We supply axis units to a large packaging-machine builder, who reopens our prices every year.
For their infeed axes we need a synchronous servo motor with a built-in multiturn absolute encoder and no brake.

1. Output: 0.8 Nm continuously at 6000 rpm (0.5 kW), and 4.5 Nm for a moment. The drive has a 600 V DC link and gives 7 A at most.
2. Quick, smooth indexing: rotor inertia under 0.8 kg cm², cogging under 0.05 Nm.
3. The machines are drilled as for flange FF75, but for M6 instead of M5: spigot 60 j6 by 2.5 mm, and four screws on a 75 mm circle, put in from the motor's side. Plain shaft end 14 k6 by 30 mm, with an M5 centre thread.
4. The belt pulls with 250 N across the middle of the shaft end, and 75 N pushes the shaft inward. Bearings last 20,000 hours at 6000 rpm.
5. Room: 210 mm behind the mounting face; 40 mm from the shaft's axis on three sides and 80 mm on the fourth, where the cables run along the motor. Mass 3.0 kg at most.
6. The cables exist: M23 with six poles for power, M17 with eight for signals. Fitters must be able to turn each angled connector by hand through 270 degrees.
7. The drive supplies 24 V and reads BiSS-C over RS-422: 20 bits a turn, 4096 turns. It also needs the winding's temperature.
8. IP64, in air of -15 to 40 °C, without a fan.
9. A fitter exchanges the encoder on the machine within ten minutes, with one hexagon key and no setting of the motor's commutation.
10. 20,000 motors a year. Works price 190 euros in the first year, then 3 % less each year.
11. We wind and assemble motors. Our stamping press gives 45 t, and we have no staff to align encoders one by one.

## Design

## What the torque and the shaft ask

The peak sets the winding: 4.5 Nm / 7 A = 0.64 Nm/A. At the stator's bore it is 4.5 Nm / 18.75 mm = 240 N, over π × 37.5 × 48 = 5650 mm² of air gap, or 42 kPa. That is high for a short burst; the continuous 0.8 Nm needs only 7.5 kPa.

The belt pulls 15 mm in front of the flange. The bearings' centres lie 13.5 and 109.5 mm behind it, so the rear one takes 250 × 28.5 / 96 = 74 N and the front one 324 N.

## A long, thin rotor

Torque grows with r²L and inertia with r⁴L. A solid steel cylinder 36 mm across and 48 mm long has 0.62 kg cm²; I estimate 0.67 with shaft and plates. A rotor 15 % wider and shorter to match would have 1.32 times as much, 0.89, and miss the limit. So the stator bore is 37.5 mm.

Six poles face nine teeth, each with its own coil. A distributed winding would run smoothly too, but its end turns cross each other and cost length and labour. Nine teeth and six poles cog every 20 degrees. The magnets therefore lie in two rows, 10 degrees apart, and the rows largely cancel. One rotor sheet serves both: its poles stand 5 degrees off the key tab, and half the sheets are stacked face down.

Each tooth carries 84 turns of 0.4 mm wire. I estimate 47 V per 1000 rpm, so 282 V at full speed, against the 600 / √2 = 424 V that the link can give. Copper loss at 1.4 A is 3 × 1.4² × 5 Ω = 29 W in a cold winding, and about 40 W in a hot one.

The magnets are 3 mm thick, glued to flats and bound with a 0.3 mm glass band. Each weighs 6.2 g and pulls outward with 40 N at 6000 rpm. Six in a row put 6 × 40 / 2π = 38 N into 7 mm² of band, about 5 MPa. The running gap is (37.5 - 36.6) / 2 = 0.45 mm.

## The stack is the housing

The usual layout shrinks the stator into an aluminium tube. With a 3 mm wall that still fits the 80 mm square, but it adds a machined piece, a shrinking step and a joint in the heat's way. The price speaks against it. The sheets have the motor's outer shape, 71.8 mm square, and give their heat straight to the air. Hollowed corners leave room for a key to the M6 screws.

One hundred sheets of 0.5 mm lie between two end sheets of 1 mm, which keep the teeth from fanning out. An end sheet has about 780 mm of cut edge: 780 × 1 × 350 N/mm² = 270 kN, or 28 t. A 2 mm sheet would need 55 t, more than our press has.

Four long ties could run from the front shield to the rear, but then nothing would clamp the stator before the rotor is in. I add a ring at the front of the stack. Four M4 × 75 ties clamp ring, stack and rear shield, and the front shield follows with four short screws. Two 4 mm spring pins, pressed through every sheet into both castings, centre the stack and earth it. At their limits the fits take 0.3 of the 0.45 mm gap.

## Bearings that keep the rotor in place

The front bearing is a 6202, the rear one a 6201. The rear bearing and the coupling hub pass through the stator bore, so the rotor goes in as one group with the front shield.

A wave spring presses the rear outer ring forward with 31 N/mm × (7.4 - 3.5) mm = 121 N, and with 98 N at the long end of the tolerances. That exceeds the 75 N thrust, so the front bearing stays on its shoulder and its circlip is only a stop.

The 6202's life is shortest when nothing pushes the shaft inward and the spring gives its most, 134 N. With the usual factors for C3 play, that counts as 0.46 × 324 + 1.64 × 134 = 369 N. At a rating of 7.65 kN the life is (7650 / 369)³ = 8900 million turns, or 24,700 h at 6000 rpm. The C45 shaft is stressed most at the undercut under this bearing's rear edge: 6.8 Nm on 14.6 mm gives 22 MPa in bending, and the peak torque adds 7 MPa of shear.

## An encoder that needs no setting

An encoder clamped straight to the shaft is stiff, but each exchange would mean setting its angle. Instead, encoder and board form a closed module on four M4 screws with heads to the rear. A coupling with three claws, one for each pole pair, joins it to the shaft. Whichever way the claws mesh, the commutation angle is the same. Each module's board holds its own encoder's offset, read on a test stand, so a spare comes ready. The machine's own zero must still be set again.

Claws and spider arms end in 45 degree ridges, which turn the encoder's shaft into mesh. Only the arms' crowns are squeezed, by 0.08 mm a side. I estimate 10 N to push the module on; the encoder bears 20 N. A pin lets the module go on one way only. The temperature sensor's plug stands rigid in the rear shield and mates in the same movement.

## Keeping water out and volts in

Radial O-rings seal the three joints that open. The 1.5 mm cord lies in 1.15 mm of room, a squeeze of 0.35 mm. Ties and module screws lie outside these rings. Flat gaskets seal the sockets, bonding varnish the stack's sheets, and a setting sealant the stack's joints with the castings. The front bearing's contact seal closes the shaft passage; a separate lip seal would add friction, heat and cost.

Slot liners stand 3 mm proud of the stack, and wedges lap their lips, so every path from wire to steel is over 3 mm.

## How the pieces are made

- Shields, ring, encoder base and cap are die-cast in A380, which 20,000 a year carries. They have draft, cored thick places and 0.4 mm of stock on machined faces. Stack face, dowel holes and bearing seat or register are cut in one set-up.
- Stator and rotor sheets are stamped from M400-50A, the 1 mm end sheets from M800-100A.
- The coil former is moulded in PPS-GF40; one shape serves both ends.
- The shaft is turned, then its seats are ground in one holding.
- The coupling hub is sintered, and the same piece is used twice.
- Bearings, encoder, sockets, magnets and spring are bought.

## Leads and order of assembly

1. Stack the sheets, drive in the pins, fit formers and liners, wind, push in the wedges, fit sensor and crimps, impregnate.
2. Fit pin and earth lug to the rear shield. Lower the stator, leading the leads out through the wall and snapping the sensor's plug into the web. Add ring and ties.
3. Fit the power socket. Its leads lie in loops, so 30 mm draws out to be clipped into the insert, which then snaps in.
4. Press the finished rotor into the front shield's bearing and the shaft ring on after it. Lay in the wave spring, guide in the rotor with its front shield, and tighten four screws.
5. Put in the spider, then the finished encoder module.

In service, only step 5 is undone.

## Check against the brief

1. Continuous 0.8 Nm: to be tested. The wire carries 11 A/mm² with no fan. Peak: to be tested; I estimate 4.6 Nm at 7 A with hot magnets, a thin margin.
2. Inertia: met by estimate, 0.67 of 0.8 kg cm². Cogging: to be tested, estimated at 0.04 Nm.
3. Flange and shaft end: met, with spigot 60 j6 by 2.5 mm, four 6.5 mm holes on 75 mm for M6 screws from the motor's side, and shaft end 14 k6 by 30 mm with M5 thread.
4. Shaft loads: met, 22 MPa in bending; even a notch factor of 3 makes it only 66 MPa, and C45 bears about 250 MPa in rotating bending. Bearing life: fatigue met at 24,700 h; grease life to be tested. A steady 75 N outward would add to the spring and bring fatigue life below 20,000 h.
5. Room: met by the motor alone. The cap ends 174 mm behind the flange and the signal socket's mouth reaches 182 mm at most, of 210; 36.3 of 40 mm on three sides, 69.1 of 80 mm on the fourth. Turned across, the power socket reaches up to 39.5 mm sideways, which leaves no room for its plug, so in use it must lie along the motor. With the cables' plugs on, the room is missed: only 210 - 180.5 = 29.5 mm are left behind the signal socket's mouth when it points straight back, and an M17 plug with the bend of its cable takes more. Both sockets' places must be worked out anew from the real plugs and cables, which may change the castings; more room behind would help only the signal cable, as the power socket can't point straight back. Mass: met, 2.7 of 3.0 kg by adding up the pieces.
6. Connectors: met with the plugs off, 300 degrees each, while the other one is turned away; turned toward each other on the same side, they touch. With the plugs on, the 270 degrees are missed, as both plugs swing out of the room at the sides: either the buyer accepts that fitters turn the sockets before plugging in, or the machine must give more room there. At the sides the machine has 40 mm. A power elbow 40 mm long would need 41.5 mm there and miss the 270 degrees, so ours is 38 mm long: the rim of its mouth, 10.9 mm from the middle, swings √(38² + 10.9²) = 39.5 mm. It must stay in the middle of its side. The power socket can't point straight back, nor the signal socket straight forward.
7. Signals: 20 bits and 4096 turns are met by the choice of encoder, and the board makes its 5 V from the 24 V. BiSS-C over RS-422 isn't shown yet, though its clock and data pairs are wired. The board also reads the winding's Pt1000; how it passes the temperature to the drive must be worked out with its circuit, and the link tested.
8. IP64: to be tested; the bearing's seal is the weak place, and if it leaks, a lip seal must go round the shaft ring. Cold start at -15 °C: to be tested, as grease and seals stiffen. Heat: to be tested. I expect 100 °C in the cap, and the encoder bears 115 °C. Such a cap burns a bare hand, and so does the stack that heats it; without a fan neither can be kept cool: a hot-surface sign on the cap's end faces whoever comes to the encoder, and each spare module needs its own. Whoever exchanges the encoder or turns a connector needs gloves.
9. Exchange: one 3 mm key, met. No commutation setting: met if each spare's offset is stored beforehand. Ten minutes: to be tested, with gloves on.
10. Price: not costed, so neither the 190 euros nor the yearly 3 % is shown; both must be worked out from suppliers' prices and our own labour before release. The stack as housing, the shared former and hub, and the seal in the bearing serve it.
11. Press: met, 28 t of 45 t. Encoders need no alignment in the motor.

## Open points

The model that follows doesn't have this yet:

- Sockets placed to suit the cables: holds up release.

design.py (build123d, millimetres) builds the pieces and their assembly, and ends with product, the parts list, where each made piece names the folder of its shop programs. Its other words: bodies: what moves as one, the first standing still; joins: how the copies of a body hold; joints: a tree, each at 0 in the pose drawn; holds_by: the pair that keeps a setting, or hand, or load; stops: copies that meet at the end of a range; cables: drawn only; order: each copy with the way it comes from, and how far; show: about six seconds of the product at work; stands: false if it is held, hung or bolted down; mounted: what a wall, door or bench holds; in_place: wound, tied or threaded where it sits; yearly: how many are made in a year; spec: the ratings, loads, sizes and flows of such a product; drives: what moves each axis; tools: tool points with their payload; tolerances: datums, sizes and fits that matter, by piece. Part 1 of 3:

FILE: design.py
"""Synchronous servo motor, 72 mm flange: six poles, 0.5 kW at 6000 rpm, multiturn absolute encoder, no brake."""
from functools import cache
from math import cos, radians, sin, sqrt, tan

from build123d import *

# Each piece is built along its own z. In the motor, z is the shaft (0 at the flange face, + toward the shaft end)
# and angles count from the socket side.

# ---- Sections, front to rear
SHIELD_L, RING_L, REAR_L, BASE_L, CAP_L = 19, 22, 40, 9, 32
SHEET, END_SHEET, STATOR_SHEETS, ROTOR_SHEETS = 0.5, 1, 100, 96  # a thicker sheet closes each end of the stator, beyond the magnets
STACK_L, CORE_L = SHEET * STATOR_SHEETS + 2 * END_SHEET, SHEET * ROTOR_SHEETS
STACK_BAND = SHEET / 2  # plus or minus: the stator is stacked to its height under pressure, with a sheet more or less as the strip runs
Z_RING = -SHIELD_L
Z_STACK = Z_RING - RING_L
Z_REAR = Z_STACK - STACK_L
Z_BASE = Z_REAR - REAR_L
Z_CAP = Z_BASE - BASE_L

# ---- Outline: four flats with hollowed corners
HALF, RIB, HOLLOW_R, RIB_EDGE_R = 36, 21, 11.5, 1.5
STACK_INSET = 0.1
GROOVE_R = 5.6  # room for the heads of the M6 mounting screws
RECESS_W, RECESS_SIDE, RECESS_UNDER = 25, 0.9, 0.4
STOCK = 0.4  # on the machined faces of the die castings
DRAFT, NECK_DRAFT, CORE_DRAFT, PIN_DRAFT, CAST_R, FLOOR_R = 1.5, 2, 3, 2.5, 1, 0.5

# ---- Mounting face, IEC 60072 flange FF75 (IM B5): spigot 60 j6, four holes on 75
FLANGE_T, FLANGE_FLAT, FLANGE_CORNER = 7.5, 18, 31.8
SPIGOT_D, SPIGOT_H, BOLT_CIRCLE, BOLT_D = 60, 2.5, 75, 6.5
SPIGOT_ROOT_R = 0.3  # the blend between spigot and flange face
WELL_D, WELL_Z, HUB_D, HUB_Z, HUB_BORE, HUB_CHAMFER = 54.6, -9.5, 35.6, -1.5, 28, 1.2
SHIELD_WEB, HUB_WALL_D, NECK_WALL, NECK_POCKET = 3.5, 42, 3.3, (-17.8, 11)

# ---- Screws and dowels: a place (x, y) is repeated every quarter turn
FRONT_SCREW, NOTCH_R, NOTCH_Z = (31.2, 17), 4.4, -6.5
TIE, POCKET_R, POCKET_DEPTH = (31.8, -14.6), 4.1, 9
MODULE_R, MODULE_ANGLES, MODULE_NOTCH_R, MODULE_NOTCH_FLARE, MODULE_SEAT = 38.5, (52.5, 127.5, 232.5, 307.5), 4.3, 20, -5.5
# The dowels are spring pins to ISO 8752. They press on the bare cut edge of every sheet and in both castings, and so centre the stack and earth it
DOWELS, DOWEL_D, DOWEL_L, DOWEL_DEPTH = ((-17, 31.2), (16, -31.6)), 4, 65, 7.5  # unequal, so the stack goes on one way
DOWEL_WALL, DOWEL_SLOT, DOWEL_LEAD = 0.8, 0.3, 0.8
# One pin clocks the encoder module. Turned any other way the module stands on it, further off than its screws reach
PIN_R, PIN_ANGLE, PIN_L, PIN_PRESS, PIN_PLAY, PIN_BOSS_D, PIN_BOSS_Z = 23.3, 225, 24, 0.02, 0.1, 7.5, -34.8
FRONT_SCREW_L, TIE_L, MODULE_SCREW_L, CAP_SCREW_L, SHORT_SCREW_L, BOARD_SCREW_L = 20, 75, 12, 16, 8, 6
CLEAR = {3: 3.4, 4: 4.5}
PITCH = {3: 0.5, 4: 0.7, 5: 0.8}
DRILL_POINT = 140

# ---- Pilots with radial O-rings (ISO 3601, cord 1.5)
FRONT_PILOT_D, MODULE_PILOT_D, PILOT_L, PILOT_WALL, PILOT_PLAY, LEAD_IN = 58, 62, 4.5, 3, 0.03, 0.5
CORD, GLAND_W, GLAND_DEPTH, GLAND_AT = 1.5, 2, 1.15, 1.2
HUB_END = -SHIELD_L - PILOT_L

# ---- Bearings to ISO 15 as (bore, outside, width), with contact seals, C3 play and grease for 150 C
FRONT_BEARING, REAR_BEARING = (15, 35, 11), (12, 32, 10)
Z_FRONT_BEARING, Z_REAR_BEARING = -19, -114.5  # their rear faces
CIRCLIP_T, CIRCLIP_GROOVE_D, CIRCLIP_GROOVE_W = 1.5, 37, 1.6  # DIN 472, 35 x 1.5
# The wave spring has 31 N/mm. Its gap holds -0.45/+0.7 over stack, castings, shaft and bearings, which gives 98 to 134 N:
# the front bearing stays on its shoulder under the rated thrust of 75 N, and the circlip is only a stop
WAVE_GAP, WAVE_FREE, WAVE_T, WAVE_PRESS, WAVE_R, WAVE_W, WAVES, WAVE_TURNS = 3.5, 7.4, 0.4, 0.3, 14.2, 3.4, 3.5, 3
SHIELD_CORE_PARTING = Z_FRONT_BEARING + FRONT_BEARING[2] + STOCK

# ---- Stator ring
RING_PARTING, RING_GROOVE_END, RING_RECESS_L, RING_BEVEL_L, BEVEL = 2.5, 3, 9.5, 2.2, 0.6
COIL_ROOM_D, RING_BORE_L = 60, 9

# ---- Rear shield
REAR_PARTING, REAR_HOLLOW_END, REAR_SWELL, REAR_DRAFT, REAR_BEVEL, REAR_CORNER = -35, -21.5, 0.3, 0.9, 0.9, 32.1
HOLLOW_BLEND_R = 2
REAR_HUB_D, REAR_HUB_Z, REAR_WEB, REAR_PASSAGE_D, REAR_RIB_T = 39, -11, 3.5, 23, 2.5
BAY_R, BAY_SIZE, BAY_SLOTS, BAY_SLOT_W = 29.5, (5, 21), (((24.5, -16), (26.8, -17.6)), ((23.8, 16), (25.6, 17.3))), 3.2
REAR_RIB_L, REAR_RIB_Z, BAY_WEB = 12.5, -16, 2.5  # the web parts the bays from the corners' pockets, which lie outside the seal
REAR_FLOOR = Z_REAR_BEARING - WAVE_GAP - Z_REAR
BAY_FLOOR = REAR_FLOOR + 2
EARTH_R, EARTH_ANGLE, EARTH_BOSS_D, EARTH_SEAT_D, EARTH_SEAT = 26, 90, 8.5, 10, -21  # the lug's seat is milled and stays bare
WAY_R, WAY_D, SENSOR_ANGLE = 24, 5, 285  # the Pt1000's plug in the web and its socket in the base
AXIS_HEIGHT = HALF + REAR_SWELL

# ---- Encoder base and cap
BASE_HALF, BASE_FLAT, BASE_CORNER, BASE_PARTING = 35.8, 19, 32.1, -1
BASE_WEB_Z, BASE_WEB = -4.5, 3
CAP_RADII, CAP_EDGE_R = (35.8, 35.2, 33.9), 1  # root, middle, end
FLUTE_FLOOR_W, FLUTE_FLANK, FLUTE_RADII = 6.5, 40, (33.8, 31.7)
FLUTE_ANGLES = (90, 180, 270, *MODULE_ANGLES)  # one on each free side, and one behind each screw
CAP_END_T, CAP_ROOM_DRAFT = 2.5, 2.3
CAP_SCREW_R, CAP_SCREW_ANGLES, BOSS_R, CAP_BOSS_Z = 24.7, (MODULE_ANGLES[0], 180, MODULE_ANGLES[3]), 3.3, -5
CAP_SEAT_D, CAP_SEAT_Z = 6, BASE_WEB_Z - 0.3  # spot faces take the web's cast corner from under the cap screws' heads
POST_R, POST_ANGLES, POST_Z = 23.5, (0, 115, 245), -24.2

# ---- Sockets on the far side
POWER_Z, POWER_SEAT, POWER_FLANGE, POWER_SCREW = -111, 36.6, (25.7, 25.7, 3), (9.9, 9.9)  # M23 panel flange: 25.7 square, four M3 on 19.8
SIGNAL_Z, SIGNAL_SEAT, SIGNAL_FLANGE, SIGNAL_SCREW = -157.5, 36.6, (31, 22, 5), (11.4, 5)
SUNK_HEAD_D = 6.72  # ISO 10642 M3: flush, so that the M17 plug's nut swings over them
POWER_PAD, SIGNAL_PAD = ((w + 1, h + 1) for w, h, _ in (POWER_FLANGE, SIGNAL_FLANGE))
SOCKET_HOLE, SOCKET_BORE, SOCKET_FLANGE_T, SOCKET_NECK_D, SOCKET_NECK_H, SWIVEL = 12, 9.5, 3.4, 14, 8, 150
SOCKET_SLEEVE_L = 6  # lines the hole in the wall, so that no lead chafes on it
SOCKET_BEAD, SOCKET_BEAD_Z = 0.7, 5  # keeps the elbow on its neck
INSERT_L, PINS_DEPTH, SHELL_T = 16, 9, 1.6  # from a socket's mouth to the back of its contacts and to their roots; the wall at its mouth
POWER_ELBOW = dict(body=21, tube=14, height=19.5, barrel=26, thread=23, reach=38, pins=6, pin=2)  # swings within 39.5 of the shaft's axis
SIGNAL_ELBOW = dict(body=17.5, tube=16.5, height=16, barrel=19, thread=17, reach=23, pins=8, pin=1)
SIGNAL_TURN = 30
GASKET_D, GASKET_T, GASKET_SQUEEZE, GASKET_ROOM_D = 18, 1, 0.2, 20.2

# ---- Stator: nine teeth, each with 84 turns. 5 ohm a phase, 47 V at 1000 rpm; warm, 1.2 N m at 1.7 A and 4.2 N m at 6 A; with the magnets at 110 C, 4.6 N m at 7 A
RATED_TORQUE, PEAK_TORQUE = 0.8, 4.5  # N m, at 1.4 A and within the 7 A that the motor bears for a moment
TEETH, BORE_D, TOOTH_W, TIP_U, YOKE_U, SLOT_MOUTH, SLOT_R = 9, 37.5, 6.5, 19.9, 26.8, 2.4, 0.5
TOOTH_STEP = 360 / TEETH
# The liner's lips run out to the slot's mouth and the wedge laps both; both stand proud of the stack. Every way from wire to steel is over 3 mm
LINER_T, LINER_R, LINER_LIP, LINER_CUFF, WEDGE_T, WEDGE_PLAY = 0.25, 0.3, 2.8, 3, 0.5, 0.3
FORMER_D, FORMER_T, FORMER_WALL, FORMER_H, SADDLE_H, SADDLE_R = 59, 1.2, 1, 8.5, 4.5, 1.5
LINER_L, FORMER_INNER_W, FORMER_OUTER_W = STACK_L + 2 * LINER_CUFF, 11, 14
PEG_R, PEG_D, PEG_HOLE, PEG_L, PEGS = 28.3, 1.6, 2, 2.5, 3
WIRE_D, WIRE_OVER_ENAMEL, LAYERS, TURNS_A_LAYER, COIL_R = 0.4, 0.459, 7, 12, 1.5
COIL_T = round(WIRE_OVER_ENAMEL * (1 + (LAYERS - 1) * sin(radians(60))), 1)  # each layer lies in the grooves of the last
COIL_W = round(WIRE_OVER_ENAMEL * (TURNS_A_LAYER + 0.5), 1)
COIL_WINDOW = (TOOTH_W + 2 * LINER_T + 0.04, STACK_L + 2 * SADDLE_H)
COIL_U = YOKE_U - LINER_T - 0.05 - COIL_W / 2
SENSOR_SIZE, STAR_SIZE, CRIMP_SIZE, POCKET_U = (3, 1.8, 14), (2.8, 2, 10), (3, 2.4, 16), 24.7  # in their sleeves, pushed into a slot beside a coil and set in its resin

# ---- Rotor: 0.67 kg cm2, running gap 0.45
POLES, CORE_FLATS, MAGNET_D, MAGNET_W, MAGNET_L, MAGNET_PLAY, NIB_H, BAND_T = 6, 30, 36, 13.5, 23.7, 0.1, 0.7, 0.3
STAGGER = 5  # of each magnet row from the keyway: the rows stand half a cogging period apart, which leaves 0.04 N m of it
POLE_ANGLES = [STAGGER + k * 360 / POLES for k in range(POLES)]
CORE_HOLE_R, CORE_HOLE_D, PLATE_D, PLATE_T = 11.7, 3, 35, 3
PLATE_BORE, PLATE_PRESS, CORE_PRESS = 17, 0.05, 0.02  # the aluminium plates are still tight at 130 C
CORE_SEAT_D = PLATE_BORE + PLATE_PRESS
CORE_BORE = CORE_SEAT_D - CORE_PRESS
KEYWAY_W, KEYWAY_FLOOR, TAB_W, TAB_TIP = 4, 7.1, 3.9, 7.3  # a tab on each sheet carries the torque and clocks the poles to the stub's flat
Z_CORE = Z_STACK - (STACK_L - CORE_L) / 2

# ---- Shaft: end 14 k6 x 30 to DIN 748, centre hole DIN 332-D M5
END_D, END_L, END_CHAMFER, CENTRE_D, CENTRE_THREAD, CENTRE_DEPTH = 14, 30, 1.2, 8.1, 5, 12.5
COLLAR_D, NECK_D, STUB_D, TAIL_CENTRE_D = 19.5, 16.6, 6, 2.5
RELIEF_W, RELIEF_DEPTH, RELIEF_R, EDGE = 2, 0.2, 0.4, 0.3  # undercuts to DIN 509 E
SLEEVE_D, SLEEVE_L, SLEEVE_CHAMFER, SLEEVE_PRESS = 20, 7.3, 1, 0.025

# ---- Claw coupling and encoder
CLAWS = POLES // 2  # one a pole pair, so the commutation angle is the same however the encoder module is pushed on
# Claws and spider arms end in 45 degree ridges, which turn the encoder's shaft into mesh from any angle; the set screws mark the meshed position.
# The claws' ridges run out to the flanks without a ledge on which an arm could stand.
# The claws stop 1 short of the other hub, and the lengths between the hubs add up to 0.9 at the most
COUPLING_D, COUPLING_HUB_L, CLAW_L, CLAW_GAP, CLAW_BORE, RIDGE_W = 16, 5.5, 9.5, 10.5, 9, 0.3
SPIDER_ARM, SPIDER_SQUEEZE, SPIDER_CROWN, SPIDER_FLANK, SPIDER_LEAD = 2, 0.08, 0.35, 2.2, 0.5
SET_SCREW_D, SET_SCREW_L, STUB_FLAT, STUB_FLAT_L, STUB_SLIP = 3, 5, 2.5, 4.5, 0.02
Z_STUB = Z_REAR_BEARING - 1
Z_CLAWS = Z_STUB - COUPLING_HUB_L
ENCODER_D, ENCODER_L, ENCODER_PILOT, ENCODER_PILOT_H, ENCODER_SHAFT_DEPTH, ENCODER_COLLAR_D = 37, 20, 20, 2.5, 12, 8
ENCODER_SCREW_R, ENCODER_SCREW_ANGLES, ENCODER_THREAD_L = 14, (0, 120, 240), 6.5
Z_ENCODER = Z_BASE + BASE_WEB_Z - BASE_WEB

# ---- Interface board with JST GH headers as (pins, radius, angle), and the leads
BOARD_D, BOARD_T, BOARD_NOTCH_R, BOARD_HOLE = 56, 1.6, 4.6, 3.2
HEADERS = {"Signal": (6, 22.5, 25), "Encoder": (7, 22.5, 146), "Sensor": (2, 23, 278)}
HEADER_PITCH, HEADER_W, HEADER_H, PLUG_H, PLUG_GRIP = 1.25, 4.2, 4, 7.3, 0.02
Z_BOARD = Z_CAP + POST_Z
INLINE_FLANGE, INLINE_NOSE_D, INLINE_L, INLINE_DEPTH, INLINE_TAIL, INLINE_PLAY, BARB = (6, 1.5), 3, 8, 3, 4, 0.1, 0.45
LUG_T, LUG_L, LUG_BARREL_Z, LUG_WASHER = 0.8, 9, 1.8, (9, 4.3, 0.5)  # spring washer DIN 137, pressed flat
POWER_LEAD_D, SENSOR_LEAD_D, LINK_D, CORE_D = 1.4, 1.4, 0.7, 0.7  # over their insulation and sleeves
WRAP_R = 19.4  # where the module's leads lie round the encoder

# ---- Rating labels on the top flat and on the socket side
LABEL, LABEL_AT, LABEL_T = (31, 20), (-7, -57.5), 0.1
HOT_SIGN_R, HOT_SIGN_EDGE_R = 14.5, 1.5  # a triangle, 25 on a side, on the cap's end

UP = (Align.CENTER, Align.CENTER, Align.MIN)
DOWN = (Align.CENTER, Align.CENTER, Align.MAX)


def slope(angle):
    return tan(radians(angle))


def polar(r, angle):
    return r * cos(radians(angle)), r * sin(radians(angle))


def turned(point, angle):
    c, s = polar(1, angle)
    return point[0] * c - point[1] * s, point[0] * s + point[1] * c


def pinwheel(point):
    return [turned(point, 90 * k) for k in range(4)]


def opposite(point):
    return [point, turned(point, 180)]


def circle_of(r, angles):
    return [polar(r, a) for a in angles]


def seat_plane(x, z):
    """A socket's seat: its z points outward, its x across the motor."""
    return Plane(origin=(x, 0, z), x_dir=(0, 1, 0), z_dir=(1, 0, 0))


def tap_depths(d, grip):
    """Thread and drilled depth for a screw that enters by grip."""
    thread = round(grip + 1.5 * PITCH[d] + 0.05, 1)
    return thread, round(thread + 2 * PITCH[d], 1)


POWER_SCREWS, SIGNAL_SCREWS = pinwheel(POWER_SCREW), opposite(SIGNAL_SCREW)
EARTH_PLACE, PIN_PLACE, WAY_PLACE = polar(EARTH_R, EARTH_ANGLE), polar(PIN_R, PIN_ANGLE), polar(WAY_R, SENSOR_ANGLE)
FRONT_GRIP = FRONT_SCREW_L - (SHIELD_L + NOTCH_Z)
TIE_GRIP = TIE_L - (RING_L - POCKET_DEPTH) - STACK_L
MODULE_GRIP = MODULE_SCREW_L + MODULE_SEAT
CAP_GRIP = CAP_SCREW_L - (BASE_L + CAP_SEAT_Z) + CAP_BOSS_Z
SOCKET_GRIP = SHORT_SCREW_L - SOCKET_FLANGE_T
BOARD_GRIP = BOARD_SCREW_L - BOARD_T


# ======== Sketches and features that several pieces share
def ribbed(inset=0.0):
    """The body's section: four flats between hollowed corners."""
    half, centre = HALF - inset, RIB + HOLLOW_R
    with BuildSketch() as section:
        Rectangle(2 * half, 2 * half)
        with GridLocations(2 * (centre + HALF), 2 * (centre + HALF), 2, 2):
            RectangleRounded(2 * (HALF + HOLLOW_R + inset), 2 * (HALF + HOLLOW_R + inset), HOLLOW_R + inset, mode=Mode.SUBTRACT)
        fillet([v for v in section.vertices() if max(abs(v.X), abs(v.Y)) > half - 0.01], RIB_EDGE_R - inset)
    return section.sketch


def cushion_sizes(half, flat, corner, inset):
    """How far a cushion's sides lie from the axis, the radius of their curves, and x and y of its corner."""
    r = ((corner - flat) ** 2 + (half - corner) ** 2) / (2 * (half - corner))
    cx, cy = half - r, flat
    return half - inset, r - inset, (cx + cy + sqrt(2 * (r - inset) ** 2 - (cx - cy) ** 2)) / 2


def cushion(half, flat, corner, inset=0.0):
    """A square whose sides curve in to a blunt point at each corner."""
    side, bow, tip = cushion_sizes(half, flat, corner, inset)
    with BuildSketch() as section:
        with BuildLine():
            for a in range(0, 360, 90):
                RadiusArc(turned((tip, -tip), a), turned((side, -flat), a), -bow)
                Line(turned((side, -flat), a), turned((side, flat), a))
                RadiusArc(turned((side, flat), a), turned((tip, tip), a), -bow)
        make_face()
    return section.sketch


def notches(places, r, angles, reach=12):
    """Slots with a round end at each place, open toward each angle."""
    with BuildSketch() as slots:
        for place, angle in zip(places, angles):
            with Locations(Location(place, angle) * Pos(reach / 2, 0)):
                SlotCenterToCenter(reach, 2 * r)
    return slots.sketch


def drafted(section, *levels):
    """A solid through section(inset) at each (z, inset), straight from one to the next."""
    return Solid.make_loft([section(inset).wire().moved(Pos(0, 0, z)) for z, inset in levels], ruled=True)


def tapered(sketch, z_small, z_large, angle):
    """The sketch at z_small, rounded there, and growing by the draft angle toward z_large."""
    grow, solids = abs(z_large - z_small) * slope(angle), []
    for wire in (face.outer_wire() for face in sketch.faces()):
        solid = Solid.make_loft([wire.moved(Pos(0, 0, z_small)), wire.offset_2d(grow, Kind.INTERSECTION).moved(Pos(0, 0, z_large))], ruled=True)
        solids.append(solid.fillet(FLOOR_R, solid.edges().filter_by_position(Axis.Z, z_small - 0.01, z_small + 0.01)))
    return solids


def spun(points):
    """A solid of revolution through (r, z) or (r, z, corner radius)."""
    with BuildPart() as body:
        with BuildSketch(Plane.XZ) as half:
            Polygon(*[p[:2] for p in points], align=None)
            for p in points:
                if len(p) > 2:
                    fillet(half.vertices().sort_by_distance((p[0], p[1], 0))[0], p[2])
        revolve(axis=Axis.Z)
    return body.part


def blind(d, depth, drill=None, drilled=None):
    """A hole down from z = 0 that ends in the drill's point."""
    drill, drilled = drill or d, drilled or depth
    step = [(d / 2, -depth), (drill / 2, -depth)] if drill < d else []
    return spun([(0, 0), (d / 2, 0), *step, (drill / 2, -drilled), (0, -drilled - drill / 2 / slope(DRILL_POINT / 2))])


def tapped(d, grip):
    thread, drilled = tap_depths(d, grip)
    return blind(d, thread, d - PITCH[d], drilled)


def core_pin(d, depth):
    """A cored lead down from z = 0, d across at its mouth."""
    return spun([(0, 0), (d / 2, 0), (d / 2 - depth * slope(PIN_DRAFT), -depth, 0.6), (0, -depth)])


def corner_cores(boss, start=8):
    """Pockets on both sides of each module screw's boss, which keep the corners' walls even."""
    (x, y), edge = polar(MODULE_R, MODULE_ANGLES[0]), HALF - 2.9
    with BuildSketch() as cores:
        Polygon((18, start), (edge, start), (edge, 20), (edge - 1.2, y - boss), (18, y - boss), align=None)
        Polygon((8, 20), (x - boss, 20), (x - boss, edge), (8, edge), align=None)
        Circle(MODULE_PILOT_D / 2 + 1.7, mode=Mode.SUBTRACT)
        fillet(cores.vertices(), 0.55)
        mirror(about=Plane.XZ)
        mirror(about=Plane.YZ)
    return cores.sketch


def dowel_hole(d=DOWEL_D):
    """Reamed, with a lead-in."""
    with BuildPart() as hole:
        add(blind(d, DOWEL_DEPTH, DOWEL_D - 0.2, DOWEL_DEPTH + 0.7))
        Cone(0, d / 2 + EDGE, d / 2 + EDGE, align=DOWN)
    return hole.part


def holes(tool, places, z, up=1):
    """Sinks the tool at each place into a face at z that looks up (1) or down (-1)."""
    with Locations(*[Location((x, y, z), (0 if up > 0 else 180, 0, 0)) for x, y in places]):
        add(tool, mode=Mode.SUBTRACT)


def pilot_profile(d, z, way):
    """(r, z) of a pilot with its O-ring groove, from the shoulder at z to its end."""
    r, root = (d - PILOT_PLAY) / 2, d / 2 - GLAND_DEPTH
    rows = [(r, 0), (r, GLAND_AT), (root, GLAND_AT), (root, GLAND_AT + GLAND_W), (r, GLAND_AT + GLAND_W), (r, PILOT_L - LEAD_IN), (r - LEAD_IN, PILOT_L)]
    return [(radius, z + way * along) for radius, along in rows]


def pilot_bore(d, z, way, depth=PILOT_L + 0.5):
    """The bore for a pilot, from its mouth at z."""
    return spun([(0, z), (d / 2 + LEAD_IN, z), (d / 2, z + way * LEAD_IN), (d / 2, z + way * depth), (0, z + way * depth)])


def recess(depth, z_floor, z_open, face):
    """The shallow panel in a flat that lies at x = face(z)."""
    with BuildPart() as panel:
        for z, grow in ((z_floor, 0), (z_open, abs(z_open - z_floor) * slope(DRAFT))):
            x, w = face(z) - depth, RECESS_W / 2 + grow
            with BuildSketch(Plane.XY.offset(z)):
                Polygon((x, -w), (x + 3, -w - 1), (x + 3, w + 1), (x, w), align=None)
        loft(ruled=True)
    return panel.part


def socket_pad(seat, width, z_parting, z_end):
    """The raised seat of a socket, from the parting line on."""
    with BuildPart() as pad:
        for z, grow in ((z_parting, abs(z_end - z_parting) * slope(DRAFT)), (z_end, 0)):
            with BuildSketch(Plane.XY.offset(z)):
                with Locations((seat + STOCK - 6, 0)):
                    RectangleRounded(12 + 2 * grow, width + 2 * grow, CAST_R + grow)
        loft(ruled=True)
    return pad.part


def socket_seat(seat, z, screws):
    """Mills the pad flat, opens the wall and taps for the socket's screws."""
    with Locations(seat_plane(seat, z).location):
        Box(80, 80, 3, align=UP, mode=Mode.SUBTRACT)
        Cylinder(SOCKET_HOLE / 2, 11, align=DOWN, mode=Mode.SUBTRACT)
        with Locations(*screws):
            add(tapped(3, SOCKET_GRIP), mode=Mode.SUBTRACT)


# ======== Die castings: each as cast, then as machined
@cache
def cast_front_shield():
    back, front = -SHIELD_L - STOCK, SPIGOT_H + STOCK
    neck = lambda z: (-FLANGE_T - z) * slope(NECK_DRAFT) + STACK_INSET
    web_back, pilot_end, hub_end = WELL_Z - SHIELD_WEB, -SHIELD_L - PILOT_L - STOCK, HUB_END - STOCK
    seat_r, pilot_r = FRONT_BEARING[1] / 2 - STOCK, FRONT_PILOT_D / 2
    with BuildPart() as shield:
        add(drafted(ribbed, (-FLANGE_T, neck(-FLANGE_T)), (-SHIELD_L + BEVEL, neck(-SHIELD_L + BEVEL)), (back, neck(back) + BEVEL)))
        with BuildSketch(mode=Mode.PRIVATE) as grooves:
            with PolarLocations(BOLT_CIRCLE / 2, 4, 45):
                Circle(GROOVE_R)
        add(tapered(grooves.sketch, -FLANGE_T, back, NECK_DRAFT), mode=Mode.SUBTRACT)
        for angle, depth, start in ((90, RECESS_SIDE, 0.5), (270, RECESS_SIDE, 0.5), (180, RECESS_UNDER, 1.5), (0, RECESS_UNDER, 1.5)):
            add(recess(depth, -FLANGE_T - start, back - 1, lambda z: HALF - neck(z)), rotation=(0, 0, angle), mode=Mode.SUBTRACT)
        add(drafted(lambda inset: cushion(HALF, FLANGE_FLAT, FLANGE_CORNER, inset), (-FLANGE_T, 0), (STOCK, (FLANGE_T + STOCK) * slope(DRAFT))))
        add(tapered(notches(pinwheel(FRONT_SCREW), NOTCH_R, range(0, 360, 90)), NOTCH_Z, 1, CORE_DRAFT), mode=Mode.SUBTRACT)
        add(spun([(0, 0), (SPIGOT_D / 2 + STOCK + 0.15, 0), (SPIGOT_D / 2 + STOCK, front), (0, front)]))
        add(spun([(0, back), (pilot_r + STOCK + 0.2, back), (pilot_r + STOCK, pilot_end), (0, pilot_end)]))
        # The well round the hub, and the hub's bore
        add(spun([(0, front), (WELL_D / 2, front), (WELL_D / 2 - 0.6, WELL_Z, 1.5), (HUB_WALL_D / 2, WELL_Z, 1.5), (HUB_WALL_D / 2 - 0.3, -6, 2),
                  (HUB_D / 2 + 0.1, -3, 1), (HUB_D / 2, HUB_Z + STOCK), (HUB_BORE / 2 - STOCK, HUB_Z + STOCK),
                  (HUB_BORE / 2 - STOCK - 0.4, SHIELD_CORE_PARTING - 2 * STOCK), (0, SHIELD_CORE_PARTING - 2 * STOCK)]), mode=Mode.SUBTRACT)
        # Bearing seat and the cored ring behind the web
        add(spun([(0, SHIELD_CORE_PARTING - 2 * STOCK), (seat_r - 0.5, SHIELD_CORE_PARTING - 2 * STOCK, 0.8), (seat_r + 0.15, hub_end), (HUB_WALL_D / 2, hub_end),
                  (HUB_WALL_D / 2 + 0.55, web_back, 1.5), (pilot_r - PILOT_WALL - 0.55, web_back, 1.5), (pilot_r - PILOT_WALL, pilot_end), (0, pilot_end)]), mode=Mode.SUBTRACT)
        # The neck is cored out from its joint face
        with BuildSketch(mode=Mode.PRIVATE) as pocket:
            with Locations((HALF - NECK_WALL, NECK_POCKET[0])):
                Rectangle(HALF / 3, NECK_POCKET[1] - NECK_POCKET[0], align=(Align.MAX, Align.MIN))
            Circle(pilot_r + 1.6, mode=Mode.SUBTRACT)
            fillet(pocket.vertices(), CAST_R)
        with PolarLocations(0, 4):
            add(tapered(pocket.sketch, 1 - FLANGE_T, back, NECK_DRAFT), mode=Mode.SUBTRACT)
        holes(core_pin(CLEAR[4] - 0.4, NOTCH_Z - back - 1.5), pinwheel(FRONT_SCREW), back, -1)
    return shield.part


def shield_bore_profile():
    """(r, z) of the hub's bore from the rear: bearing seat with its circlip groove, then the shaft passage."""
    seat, shoulder = FRONT_BEARING[1] / 2, Z_FRONT_BEARING + FRONT_BEARING[2]
    groove = (Z_FRONT_BEARING - CIRCLIP_GROOVE_W, Z_FRONT_BEARING)
    return [(seat + LEAD_IN, HUB_END), (seat, HUB_END + LEAD_IN), (seat, groove[0]), (CIRCLIP_GROOVE_D / 2, groove[0]), (CIRCLIP_GROOVE_D / 2, groove[1]),
            (seat, groove[1]), (seat, shoulder), (HUB_BORE / 2, shoulder), (HUB_BORE / 2, HUB_Z - HUB_CHAMFER), (HUB_BORE / 2 + HUB_CHAMFER, HUB_Z)]


def well_mouth():
    """(r, z) of the chamfer inside the spigot, which runs out into the well."""
    return [(WELL_D / 2 + EDGE, SPIGOT_H), (WELL_D / 2 - EDGE, SPIGOT_H - 2 * EDGE)]


def make_front_shield():
    spigot, gap = SPIGOT_D / 2, HUB_WALL_D / 2 + 2
    with BuildPart() as shield:
        add(cast_front_shield())
        add(spun([(50, 0), (spigot, 0, SPIGOT_ROOT_R), (spigot, SPIGOT_H - EDGE), (spigot - EDGE, SPIGOT_H), (gap, SPIGOT_H), (gap, 5), (50, 5)]), mode=Mode.SUBTRACT)
        add(spun([(50, -SHIELD_L), *pilot_profile(FRONT_PILOT_D, -SHIELD_L, -1), (gap, -SHIELD_L - PILOT_L), (gap, HUB_END), *shield_bore_profile(),
                  (gap, HUB_Z), (gap, 0), (0, 0), (0, -30), (50, -30)]), mode=Mode.SUBTRACT)
        with PolarLocations(BOLT_CIRCLE / 2, 4, 45):
            Cylinder(BOLT_D / 2, FLANGE_T, align=DOWN, mode=Mode.SUBTRACT)
        with Locations(*pinwheel(FRONT_SCREW)):
            Cylinder(CLEAR[4] / 2, SHIELD_L, align=DOWN, mode=Mode.SUBTRACT)
        # The edges that a hand meets are broken: the flange's rim, the mounting holes and the well's mouth
        chamfer(shield.faces().filter_by(Plane.XY).sort_by_distance((HALF - 2, 0, 0))[0].outer_wire().edges(), EDGE)
        with PolarLocations(BOLT_CIRCLE / 2, 4, 45):
            Cone(0, BOLT_D / 2 + EDGE, BOLT_D / 2 + EDGE, align=DOWN, mode=Mode.SUBTRACT)
        add(spun([(0, SPIGOT_H), *well_mouth(), (0, SPIGOT_H - 2 * EDGE)]), mode=Mode.SUBTRACT)
    return shield.part


@cache
def cast_stator_ring():
    top, room, bore = RING_L + STOCK, COIL_ROOM_D / 2, FRONT_PILOT_D / 2
    inset = lambda z: (z - RING_PARTING) * slope(DRAFT)
    knee = RING_L - RING_BEVEL_L
    with BuildPart() as ring:
        add(drafted(ribbed, (-STOCK, BEVEL), (RING_PARTING, 0), (knee, inset(knee)), (top, inset(knee) + BEVEL)))
        with BuildSketch(mode=Mode.PRIVATE) as grooves:
            with PolarLocations(BOLT_CIRCLE / 2, 4, 45):
                Circle(GROOVE_R)
        add(tapered(grooves.sketch, RING_GROOVE_END, top + 1, DRAFT), mode=Mode.SUBTRACT)
        add(tapered(notches(pinwheel(TIE), POCKET_R, range(0, 360, 90)), RING_L - POCKET_DEPTH, top + 1, NECK_DRAFT), mode=Mode.SUBTRACT)
        for angle in (90, 270):
            add(recess(RECESS_UNDER, RING_L - RING_RECESS_L, top + 1, lambda z: HALF - inset(z)), rotation=(0, 0, angle), mode=Mode.SUBTRACT)
        # Room for the end turns
        add(spun([(0, -STOCK), (room, -STOCK), (room - 0.4, RING_L - RING_BORE_L - 2), (bore - 0.3, RING_L - RING_BORE_L + 1), (bore - 0.7, top), (0, top)]), mode=Mode.SUBTRACT)
        holes(core_pin(CLEAR[4] - 0.4, RING_L - POCKET_DEPTH - 1.5), pinwheel(TIE), -STOCK, -1)
        holes(core_pin(3.2, 8), pinwheel(FRONT_SCREW), top)
        holes(core_pin(3.2, 10), [*DOWELS, *pinwheel(FRONT_SCREW)[::2]], -STOCK, -1)  # every rib's thick place is cored
    return ring.part


def make_stator_ring():
    with BuildPart() as ring:
        add(cast_stator_ring())
        split(bisect_by=Plane.XY, keep=Keep.TOP)
        split(bisect_by=Plane.XY.offset(RING_L), keep=Keep.BOTTOM)
        add(pilot_bore(FRONT_PILOT_D, RING_L, -1, RING_L), mode=Mode.SUBTRACT)
        with Locations(*pinwheel(TIE)):
            Cylinder(CLEAR[4] / 2, RING_L, align=UP, mode=Mode.SUBTRACT)
        holes(tapped(4, FRONT_GRIP), pinwheel(FRONT_SCREW), RING_L)
        holes(dowel_hole(), DOWELS, 0, -1)
    return ring.part


def wall_bays():
    """Bays in the inner wall, between and beside the bosses of the ties and dowels."""
    with BuildSketch() as bays:
        with PolarLocations(0, 3, 90, 270):  # none behind the socket's screws
            with Locations((BAY_R, 0.2)):
                RectangleRounded(*BAY_SIZE, 1.5)
        with PolarLocations(0, 4):
            for middle, end in BAY_SLOTS:
                SlotCenterPoint(middle, end, BAY_SLOT_W)
    return bays.sketch


def hollow_ends(z):
    """The four corner hollows where they end in a blend."""
    side = 2 * (HALF + HOLLOW_R)
    with BuildPart() as ends:
        with BuildSketch(Plane.XY.offset(z)):
            with GridLocations(side + 2 * RIB, side + 2 * RIB, 2, 2):
                RectangleRounded(side, side, HOLLOW_R)
            offset(amount=STACK_INSET)
        extrude(amount=2 * HOLLOW_BLEND_R)
        fillet(ends.edges().group_by(Axis.Z)[0], HOLLOW_BLEND_R)
    return ends.part


@cache
def cast_rear_shield():
    back, room, hub, seat = -REAR_L - STOCK, COIL_ROOM_D / 2, REAR_HUB_D / 2, REAR_BEARING[1] / 2 - STOCK
    inset = lambda z: (z - REAR_PARTING) * slope(REAR_DRAFT) - REAR_SWELL
    web_back, bore, knee = REAR_FLOOR - REAR_WEB, MODULE_PILOT_D / 2 - STOCK, REAR_HOLLOW_END - BEVEL
    with BuildPart() as shield:
        add(drafted(lambda i: cushion(HALF, RIB, REAR_CORNER - REAR_SWELL, i), (back, REAR_BEVEL - REAR_SWELL), (REAR_PARTING, -REAR_SWELL), (knee, inset(knee)),
                    (REAR_HOLLOW_END + HOLLOW_BLEND_R, inset(knee) + HOLLOW_BLEND_R)))
        add(hollow_ends(REAR_HOLLOW_END), mode=Mode.SUBTRACT)
        add(drafted(ribbed, (knee, inset(knee)), (-BEVEL, inset(-BEVEL)), (STOCK, inset(-BEVEL) + BEVEL)))
        add(socket_pad(POWER_SEAT, POWER_PAD[0], REAR_PARTING, POWER_Z - Z_REAR + POWER_PAD[1] / 2))
        # Lead room round the bearing hub, bearing seat and coupling room
        add(spun([(0, STOCK), (room, STOCK), (room - 0.9, REAR_FLOOR, 1.5), (hub + 0.6, REAR_FLOOR, CAST_R), (hub, REAR_HUB_Z, 0.8), (seat + 0.15, REAR_HUB_Z),
                  (seat - 0.45, REAR_FLOOR + STOCK, 0.8), (REAR_PASSAGE_D / 2, REAR_FLOOR + STOCK), (REAR_PASSAGE_D / 2 + 0.3, web_back),
                  (bore - 0.5, web_back, 1.5), (bore + 0.1, back), (0, back)]), mode=Mode.SUBTRACT)
        add(tapered(wall_bays(), BAY_FLOOR, STOCK, DRAFT), mode=Mode.SUBTRACT)
        with BuildSketch(mode=Mode.PRIVATE) as ribs:
            with PolarLocations((room + hub) / 2, 4, 45):
                Rectangle(REAR_RIB_L, REAR_RIB_T)
        add(tapered(ribs.sketch, REAR_RIB_Z, REAR_FLOOR - 1, CORE_DRAFT))
        for place, d, z_top, z_root in ((EARTH_PLACE, EARTH_BOSS_D, EARTH_SEAT + STOCK, REAR_FLOOR - 1), (PIN_PLACE, PIN_BOSS_D, PIN_BOSS_Z, web_back + 1)):
            with BuildSketch(mode=Mode.PRIVATE) as boss:
                with Locations(place):
                    Circle(d / 2)
            add(tapered(boss.sketch, z_top, z_root, CORE_DRAFT))
        add(tapered(corner_cores(4.6, POWER_SCREW[1] + 3.4), BAY_FLOOR - BAY_WEB, back, NECK_DRAFT), mode=Mode.SUBTRACT)
        holes(core_pin(3, 5), [EARTH_PLACE], EARTH_SEAT + STOCK)
        holes(core_pin(3.2, 7), [PIN_PLACE], PIN_BOSS_Z, -1)
        holes(core_pin(3.2, 8), pinwheel(TIE), STOCK)
        holes(core_pin(3.2, 8), circle_of(MODULE_R, MODULE_ANGLES), back, -1)
    return shield.part


def make_rear_shield():
    seat = REAR_BEARING[1] / 2
    with BuildPart() as shield:
        add(cast_rear_shield())
        split(bisect_by=Plane.XY, keep=Keep.BOTTOM)
        split(bisect_by=Plane.XY.offset(-REAR_L), keep=Keep.TOP)
        add(pilot_bore(2 * seat, REAR_HUB_Z, -1, REAR_HUB_Z - REAR_FLOOR), mode=Mode.SUBTRACT)
        add(pilot_bore(MODULE_PILOT_D, -REAR_L, 1), mode=Mode.SUBTRACT)
        holes(tapped(4, TIE_GRIP), pinwheel(TIE), 0)
        holes(dowel_hole(), DOWELS, 0)
        holes(tapped(4, MODULE_GRIP), circle_of(MODULE_R, MODULE_ANGLES), -REAR_L, -1)
        holes(dowel_hole(DOWEL_D - PIN_PRESS), [PIN_PLACE], PIN_BOSS_Z, -1)
        with Locations((*EARTH_PLACE, EARTH_SEAT)):
            Cylinder(EARTH_SEAT_D / 2, 2 * STOCK, align=UP, mode=Mode.SUBTRACT)
            Cylinder(2, EARTH_SEAT - REAR_FLOOR + REAR_WEB, align=DOWN, mode=Mode.SUBTRACT)  # M4
        with Locations((*WAY_PLACE, REAR_FLOOR)):
            Cylinder(WAY_D / 2, REAR_WEB, align=DOWN, mode=Mode.SUBTRACT)
        socket_seat(POWER_SEAT, POWER_Z - Z_REAR, POWER_SCREWS)
    return shield.part


@cache
def cast_encoder_base():
    back, outer, inner = -BASE_L - STOCK, MODULE_PILOT_D / 2 + STOCK, MODULE_PILOT_D / 2 - PILOT_WALL
    front_end, back_end, web_back = PILOT_L + STOCK, back - PILOT_L, BASE_WEB_Z - BASE_WEB - STOCK
    hole = ENCODER_PILOT / 2 - STOCK
    with BuildPart() as base:
        knee = -BASE_L + BEVEL
        inset = (BASE_PARTING - knee) * slope(DRAFT)
        add(drafted(lambda i: cushion(BASE_HALF, BASE_FLAT, BASE_CORNER, i), (STOCK, BEVEL), (BASE_PARTING, 0), (knee, inset), (back, inset + BEVEL)))
        places, outward = circle_of(MODULE_R, MODULE_ANGLES), [90 if a < 180 else 270 for a in MODULE_ANGLES]
        with BuildSketch(mode=Mode.PRIVATE) as notch:  # each opens through the nearest side and flares toward its corner
            add(notches(places, MODULE_NOTCH_R, outward))
            add(notches(places, MODULE_NOTCH_R, [way + MODULE_NOTCH_FLARE * (1 if a > way else -1) for a, way in zip(MODULE_ANGLES, outward)]))
        add(tapered(notch.sketch, MODULE_SEAT, back - 1, CORE_DRAFT), mode=Mode.SUBTRACT)
        # Both pilots and the web that carries the encoder
        add(spun([(0, front_end), (outer, front_end), (outer + 0.2, STOCK), (outer + 0.2, back), (outer, back_end), (0, back_end)]))
        add(spun([(0, front_end), (inner + 0.1, front_end), (inner - 0.3, BASE_WEB_Z, 0.8), (hole - 0.25, BASE_WEB_Z), (hole, web_back), (ENCODER_D / 2 + 0.5, web_back),
                  (ENCODER_D / 2 + 1.2, web_back + STOCK), (inner - 0.4, web_back + STOCK, 1), (inner + 0.1, back_end), (0, back_end)]), mode=Mode.SUBTRACT)
        with BuildSketch(mode=Mode.PRIVATE) as bosses:
            for angle in CAP_SCREW_ANGLES:
                with Locations(Location(polar(CAP_SCREW_R + 0.6, angle), angle)):
                    SlotCenterToCenter(1.2, 2 * BOSS_R)
        add(tapered(bosses.sketch, back_end + 2 * STOCK, web_back + 1, CORE_DRAFT))
        add(tapered(corner_cores(MODULE_NOTCH_R + 2), back + 3, STOCK, CORE_DRAFT), mode=Mode.SUBTRACT)
    return base.part


def make_encoder_base():
    gap, web_back = MODULE_PILOT_D / 2 - PILOT_WALL - 0.5, BASE_WEB_Z - BASE_WEB
    with BuildPart() as base:
        add(cast_encoder_base())
        add(spun([(50, 0), *pilot_profile(MODULE_PILOT_D, 0, 1), (gap, PILOT_L), (gap, 8), (50, 8)]), mode=Mode.SUBTRACT)
        add(spun([(50, -BASE_L), *pilot_profile(MODULE_PILOT_D, -BASE_L, -1), (gap, -BASE_L - PILOT_L), (gap, -20), (50, -20)]), mode=Mode.SUBTRACT)
        with Locations((0, 0, web_back)):
            Cylinder(ENCODER_D / 2 + 1.2, 2, align=DOWN, mode=Mode.SUBTRACT)
        add(spun([(0, web_back), (ENCODER_PILOT / 2 + EDGE, web_back), (ENCODER_PILOT / 2, web_back + EDGE), (ENCODER_PILOT / 2, 0), (0, 0)]), mode=Mode.SUBTRACT)
        for places, d in ((circle_of(MODULE_R, MODULE_ANGLES), CLEAR[4]), (circle_of(CAP_SCREW_R, CAP_SCREW_ANGLES), CLEAR[3]),
                          (circle_of(ENCODER_SCREW_R, ENCODER_SCREW_ANGLES), CLEAR[3]), ([WAY_PLACE], WAY_D), ([PIN_PLACE], DOWEL_D + PIN_PLAY)):
            with Locations(*places):
                Cylinder(d / 2, BASE_L + PILOT_L, align=DOWN, mode=Mode.SUBTRACT)
        with Locations(*circle_of(CAP_SCREW_R, CAP_SCREW_ANGLES)):
            Cylinder(CAP_SEAT_D / 2, -CAP_SEAT_Z, align=DOWN, mode=Mode.SUBTRACT)
        mouth = (DOWEL_D + PIN_PLAY) / 2 + LEAD_IN
        with Locations((*PIN_PLACE, BASE_WEB_Z)):
            Cone(0, mouth, mouth, align=DOWN, mode=Mode.SUBTRACT)
    return base.part

@cache
def cast_encoder_cap():
    floor, room = -CAP_L + CAP_END_T, MODULE_PILOT_D / 2 - 0.25
    with BuildPart() as cap:
        with BuildSketch(Plane.XZ) as half:
            with BuildLine():
                ThreePointArc((CAP_RADII[0], STOCK), (CAP_RADII[1], -CAP_L / 2), (CAP_RADII[2], -CAP_L))
                Polyline((CAP_RADII[2], -CAP_L), (0, -CAP_L), (0, STOCK), (CAP_RADII[0], STOCK))
            make_face()
            fillet(half.vertices().sort_by_distance((CAP_RADII[2], -CAP_L, 0))[0], CAP_EDGE_R)
        revolve(axis=Axis.Z)
        with BuildPart(mode=Mode.PRIVATE) as flute:
            for z, r in zip((STOCK, -CAP_L), FLUTE_RADII):
                w, flare = FLUTE_FLOOR_W / 2, 4 * slope(FLUTE_FLANK)
                with BuildSketch(Plane.XY.offset(z)) as section:
                    Polygon((r, -w), (r + 4, -w - flare), (r + 4, w + flare), (r, w), align=None)
                    fillet(section.vertices().group_by(Axis.X)[0], 2)
            loft(ruled=True)
        for angle in FLUTE_ANGLES:
            add(flute.part, rotation=(0, 0, angle), mode=Mode.SUBTRACT)
        add(socket_pad(SIGNAL_SEAT, SIGNAL_PAD[0], STOCK, SIGNAL_Z - Z_CAP - SIGNAL_PAD[1] / 2))
        # The room inside, with bosses for the base's screws and posts for the board
        add(spun([(0, STOCK), (room, STOCK), (room - (STOCK - floor) * slope(CAP_ROOM_DRAFT), floor, 1.5), (0, floor)]), mode=Mode.SUBTRACT)
        with BuildSketch(mode=Mode.PRIVATE) as bosses:
            for angle in CAP_SCREW_ANGLES:
                with Locations(Location(polar(CAP_SCREW_R + 2.4, angle), angle)):
                    RectangleRounded(4.8 + 2 * BOSS_R - 0.6, 2 * BOSS_R - 0.6, BOSS_R - 0.4)
        with BuildSketch(mode=Mode.PRIVATE) as posts:
            with Locations(*circle_of(POST_R, POST_ANGLES)):
                Circle(BOSS_R - 0.3)
        with BuildPart(mode=Mode.PRIVATE) as inside:
            add(tapered(bosses.sketch, CAP_BOSS_Z, floor - 1, DRAFT))
            add(spun([(0, 0), (room + 1, 0), (room, floor - 1), (0, floor - 1)]), mode=Mode.INTERSECT)
        add(inside.part)
        add(tapered(posts.sketch, POST_Z, floor - 1, CORE_DRAFT))
    return cap.part


def make_encoder_cap():
    with BuildPart() as cap:
        add(cast_encoder_cap())
        split(bisect_by=Plane.XY, keep=Keep.BOTTOM)
        add(pilot_bore(MODULE_PILOT_D, 0, -1, -CAP_BOSS_Z - 0.2), mode=Mode.SUBTRACT)
        holes(tapped(3, CAP_GRIP), circle_of(CAP_SCREW_R, CAP_SCREW_ANGLES), CAP_BOSS_Z)
        holes(tapped(3, BOARD_GRIP), circle_of(POST_R, POST_ANGLES), POST_Z)
        socket_seat(SIGNAL_SEAT, SIGNAL_Z - Z_CAP, SIGNAL_SCREWS)
    return cap.part


# ======== Stator
def slot_corners(inset=0.0):
    """One side of a slot that lies along x: the corner under the tooth's tip, that at its root, and the middle of the bottom."""
    side, yoke = TOOTH_W / 2 + inset, YOKE_U - inset
    return [turned(p, -TOOTH_STEP / 2) for p in ((TIP_U + inset, side), (yoke, side), (yoke, yoke * slope(TOOTH_STEP / 2)))]


def slot_outline():
    """One slot along x as (x, y) or (x, y, corner radius), from inside the bore."""
    tip, root, bottom = slot_corners()
    mouth = (TIP_U - SLOT_MOUTH / 2 * sin(radians(TOOTH_STEP / 2))) / cos(radians(TOOTH_STEP / 2))
    side = [(BORE_D / 2 - 2, -SLOT_MOUTH / 2), (mouth, -SLOT_MOUTH / 2), (*tip, SLOT_R), (*root, SLOT_R)]
    return [*side, (*bottom, SLOT_R), *[(p[0], -p[1], *p[2:]) for p in reversed(side)]]


def slots():
    points = slot_outline()
    with BuildSketch() as one:
        Polygon(*[p[:2] for p in points], align=None)
        fillet([one.vertices().sort_by_distance((*p[:2], 0))[0] for p in points if len(p) > 2], SLOT_R)
    with BuildSketch() as every:
        with PolarLocations(0, TEETH, TOOTH_STEP / 2):
            add(one.sketch)
    return every.sketch


def stator_section():
    with BuildSketch() as section:
        add(ribbed(STACK_INSET))
        Circle(BORE_D / 2, mode=Mode.SUBTRACT)
        add(slots(), mode=Mode.SUBTRACT)
        with Locations(*pinwheel(TIE)):
            Circle(CLEAR[4] / 2, mode=Mode.SUBTRACT)
        with Locations(*DOWELS):
            Circle(DOWEL_D / 2, mode=Mode.SUBTRACT)
        with PolarLocations(PEG_R, PEGS):
            Circle(PEG_HOLE / 2, mode=Mode.SUBTRACT)
    return section.sketch


def make_stator_lamination():
    with BuildPart() as sheet:
        extrude(stator_section(), amount=SHEET)
    return sheet.part


def make_stator_end_lamination():
    """Keeps the teeth from fanning out. Its rim lies open in the seam."""
    with BuildPart() as sheet:
        extrude(stator_section(), amount=END_SHEET)
    return sheet.part


def make_coil_former():
    with BuildPart() as former:
        with BuildSketch():
            Circle(FORMER_D / 2)
            Circle(TIP_U - FORMER_WALL, mode=Mode.SUBTRACT)
            add(slots(), mode=Mode.SUBTRACT)
        extrude(amount=FORMER_T)
        with BuildPart(mode=Mode.PRIVATE) as tooth:
            with BuildSketch(Plane.YZ.offset(TIP_U - FORMER_WALL / 2)) as saddle:  # backs the liner's cuffs, and turns the wire beyond them
                with Locations((0, FORMER_T)):
                    Trapezoid(TOOTH_W, SADDLE_H - FORMER_T, 89, align=(Align.CENTER, Align.MIN))
                fillet(saddle.vertices().group_by(Axis.Y)[-1], SADDLE_R)
            extrude(amount=YOKE_U - TIP_U + FORMER_WALL)
            with BuildSketch(Plane.XY.offset(FORMER_T)):  # the walls that keep the wire on the tooth; the inner one leaves the wedge's way free
                with Locations((TIP_U - FORMER_WALL + 0.01, 0)):
                    Rectangle(FORMER_WALL - 0.04, FORMER_INNER_W, align=(Align.MIN, Align.CENTER))
                    Rectangle(COIL_U - COIL_W / 2 - TIP_U + FORMER_WALL, TOOTH_W - 0.5, align=(Align.MIN, Align.CENTER))
                with Locations((YOKE_U + FORMER_WALL / 2 + 0.12, 0)):
                    Rectangle(FORMER_WALL + 0.2, FORMER_OUTER_W)
            extrude(amount=FORMER_H - FORMER_T, taper=0.6)
        with PolarLocations(0, TEETH):
            add(tooth.part)
        with BuildSketch():  # the saddles are cored from below
            with PolarLocations((TIP_U + YOKE_U) / 2 + 0.2, TEETH):
                RectangleRounded(YOKE_U - TIP_U - FORMER_WALL + 0.4, TOOTH_W - 2 * FORMER_T, 0.8)
        extrude(amount=SADDLE_H - FORMER_T, taper=5, mode=Mode.SUBTRACT)
        with PolarLocations(PEG_R, PEGS):
            Cone(PEG_D / 2 - 0.1, PEG_D / 2, PEG_L, align=DOWN)
    return former.part


def liner_path():
    """Corners of the liner's middle line."""
    side = [turned((TIP_U + LINER_T / 2, TOOTH_W / 2 + LINER_LIP), -TOOTH_STEP / 2), *slot_corners(LINER_T / 2)]
    return side + [(x, -y) for x, y in reversed(side[:-1])]


def make_slot_liner():
    with BuildPart() as liner:
        with BuildSketch():
            with BuildLine():
                FilletPolyline(*liner_path(), radius=LINER_R + LINER_T / 2)
            trace(line_width=LINER_T)
        extrude(amount=LINER_L / 2, both=True)
    return liner.part


def wedge_outline():
    """A shallow vee that lies on both lips of the liner."""
    edge, lip = TOOTH_W / 2 + LINER_T + WEDGE_PLAY, TIP_U + LINER_T
    (x0, y0), (x1, y1) = (turned((u, edge), -TOOTH_STEP / 2) for u in (lip, lip + WEDGE_T))
    inner, outer = (u / cos(radians(TOOTH_STEP / 2)) for u in (lip, lip + WEDGE_T))
    return [(inner, 0), (x0, y0), (x1, y1), (outer, 0), (x1, -y1), (x0, -y0)]


def make_slot_wedge():
    with BuildPart() as wedge:
        with BuildSketch():
            Polygon(*wedge_outline(), align=None)
        extrude(amount=LINER_L / 2, both=True)
    return wedge.part


def make_coil():
    """Lies round the tooth, whose axis is x."""
    with BuildPart() as coil:
        with BuildSketch(Plane.YZ):
            RectangleRounded(COIL_WINDOW[0] + 2 * COIL_T, COIL_WINDOW[1] + 2 * COIL_T, COIL_R + COIL_T)
            RectangleRounded(*COIL_WINDOW, COIL_R, mode=Mode.SUBTRACT)
        extrude(amount=COIL_W / 2, both=True)
        chamfer(coil.faces().sort_by(Axis.X)[0].edges() + coil.faces().sort_by(Axis.X)[-1].edges(), 0.15)
    return coil.part


def make_temperature_sensor():
    with BuildPart() as sensor:
        Box(*SENSOR_SIZE)
        fillet(sensor.edges().filter_by(Axis.Z), 0.4)
    return sensor.part


def make_crimp(size):
    """A splice in its closed sleeve: all its wires enter the sleeve at one end."""
    with BuildPart() as crimp:
        Box(*size)
        fillet(crimp.edges().filter_by(Axis.Z), 0.6)
    return crimp.part


def make_rating_label():
    with BuildPart() as label:
        with BuildSketch():
            RectangleRounded(*LABEL, 1)
        extrude(amount=LABEL_T)
    return label.part


def make_hot_surface_sign():
    """ISO 7010 W017, printed in black on yellow."""
    with BuildPart() as sign:
        with BuildSketch() as triangle:
            Polygon(*circle_of(HOT_SIGN_R, (90, 210, 330)), align=None)
            fillet(triangle.vertices(), HOT_SIGN_EDGE_R)
        extrude(amount=LABEL_T)
    return sign.part


# ======== Rotor
Z_COLLAR = Z_CORE + PLATE_T
Z_SEAT_END = Z_CORE - CORE_L - PLATE_T - 1
Z_REAR_SHOULDER = Z_REAR_BEARING + REAR_BEARING[2]
# Ground seats as (diameter, z of the free end, z of the shoulder)
FRONT_SEATS = [(END_D, END_L, 0), (FRONT_BEARING[0], 0, Z_FRONT_BEARING)]
REAR_SEATS = [(STUB_D - STUB_SLIP, Z_CLAWS, Z_STUB), (REAR_BEARING[0], Z_STUB, Z_REAR_SHOULDER), (CORE_SEAT_D, Z_SEAT_END, Z_COLLAR)]


def seat_profile(d, free, shoulder, lead):
    """(r, z) of a ground seat from its lead-in to the undercut at its shoulder."""
    r, way = d / 2, 1 if shoulder > free else -1
    start = shoulder - way * RELIEF_W
    return [(r - lead, free), (r, free + way * lead), (r, start), (r - RELIEF_DEPTH, start + way * 0.75), (r - RELIEF_DEPTH, shoulder, RELIEF_R)]


def make_shaft():
    collar, neck = COLLAR_D / 2, NECK_D / 2
    drill, cone = CENTRE_THREAD - PITCH[CENTRE_THREAD], slope(30)
    with BuildPart() as shaft:
        add(spun([(0, END_L), *seat_profile(*FRONT_SEATS[0], END_CHAMFER), *seat_profile(*FRONT_SEATS[1], 0.2),
                  (collar - EDGE, Z_FRONT_BEARING), (collar, Z_FRONT_BEARING - EDGE), (collar, Z_COLLAR),
                  *seat_profile(*REAR_SEATS[2], (CORE_SEAT_D - NECK_D) / 2)[::-1], (neck, Z_REAR_SHOULDER + EDGE), (neck - EDGE, Z_REAR_SHOULDER),
                  *seat_profile(*REAR_SEATS[1], LEAD_IN)[::-1], *seat_profile(*REAR_SEATS[0], EDGE)[::-1],
                  (TAIL_CENTRE_D / 2, Z_CLAWS), (0, Z_CLAWS + TAIL_CENTRE_D / 2 / cone)]))
        holes(blind(CENTRE_THREAD, CENTRE_DEPTH, drill, CENTRE_DEPTH + 4), [(0, 0)], END_L)
        with Locations((0, 0, END_L)):
            Cone(0, CENTRE_D / 2, CENTRE_D / 2 / cone, align=DOWN, mode=Mode.SUBTRACT)
        with BuildSketch(seat_plane(KEYWAY_FLOOR, Z_REAR_SHOULDER)):
            SlotCenterToCenter(2 * (Z_CORE - Z_REAR_SHOULDER), KEYWAY_W, rotation=90)
        extrude(amount=collar, mode=Mode.SUBTRACT)
        with Locations(seat_plane(STUB_FLAT, Z_CLAWS).location):
            Box(STUB_D, 2 * STUB_FLAT_L, STUB_D, align=UP, mode=Mode.SUBTRACT)
    return shaft.part


def make_shaft_ring():
    outer, bore = SLEEVE_D / 2, (FRONT_BEARING[0] - SLEEVE_PRESS) / 2
    with BuildPart() as ring:
        add(spun([(bore + EDGE, 0), (outer - EDGE, 0), (outer, EDGE), (outer, SLEEVE_L - SLEEVE_CHAMFER), (outer - SLEEVE_CHAMFER, SLEEVE_L),
                  (bore + EDGE, SLEEVE_L), (bore, SLEEVE_L - EDGE), (bore, EDGE)]))
    return ring.part


def rotor_outline():
    """Six flats for the magnets, with a nib between each two."""
    u, w = CORE_FLATS / 2, MAGNET_W / 2 + MAGNET_PLAY
    return [turned(p, a) for a in POLE_ANGLES for p in ((u + NIB_H, -w), (u, -w), (u, w), (u + NIB_H, w))]


def make_rotor_lamination():
    """The rear half of the core is stacked face down, which staggers its magnets the other way."""
    with BuildPart() as sheet:
        with BuildSketch():
            Polygon(*rotor_outline(), align=None)
            Circle(CORE_BORE / 2, mode=Mode.SUBTRACT)
            with Locations((TAB_TIP, 0)):
                Rectangle(2, TAB_W, align=(Align.MIN, Align.CENTER))
            with Locations(*circle_of(CORE_HOLE_R, POLE_ANGLES)):  # under each pole's middle, where the flux is least
                Circle(CORE_HOLE_D / 2, mode=Mode.SUBTRACT)
        extrude(amount=SHEET)
    return sheet.part


def make_magnet():
    with BuildPart() as magnet:
        with BuildSketch():
            with Locations((-CORE_FLATS / 2, 0)):
                Circle(MAGNET_D / 2)
            Rectangle(MAGNET_D, MAGNET_W, align=(Align.MIN, Align.CENTER), mode=Mode.INTERSECT)
        extrude(amount=MAGNET_L / 2, both=True)
    return magnet.part


def tube(outer, inner, length):
    with BuildPart() as body:
        with BuildSketch():
            Circle(outer / 2)
            Circle(inner / 2, mode=Mode.SUBTRACT)
        extrude(amount=length)
    return body.part


def make_rotor_band():
    return tube(MAGNET_D + 2 * BAND_T, MAGNET_D, CORE_L)


def make_balance_plate():
    return tube(PLATE_D, PLATE_BORE, PLATE_T)
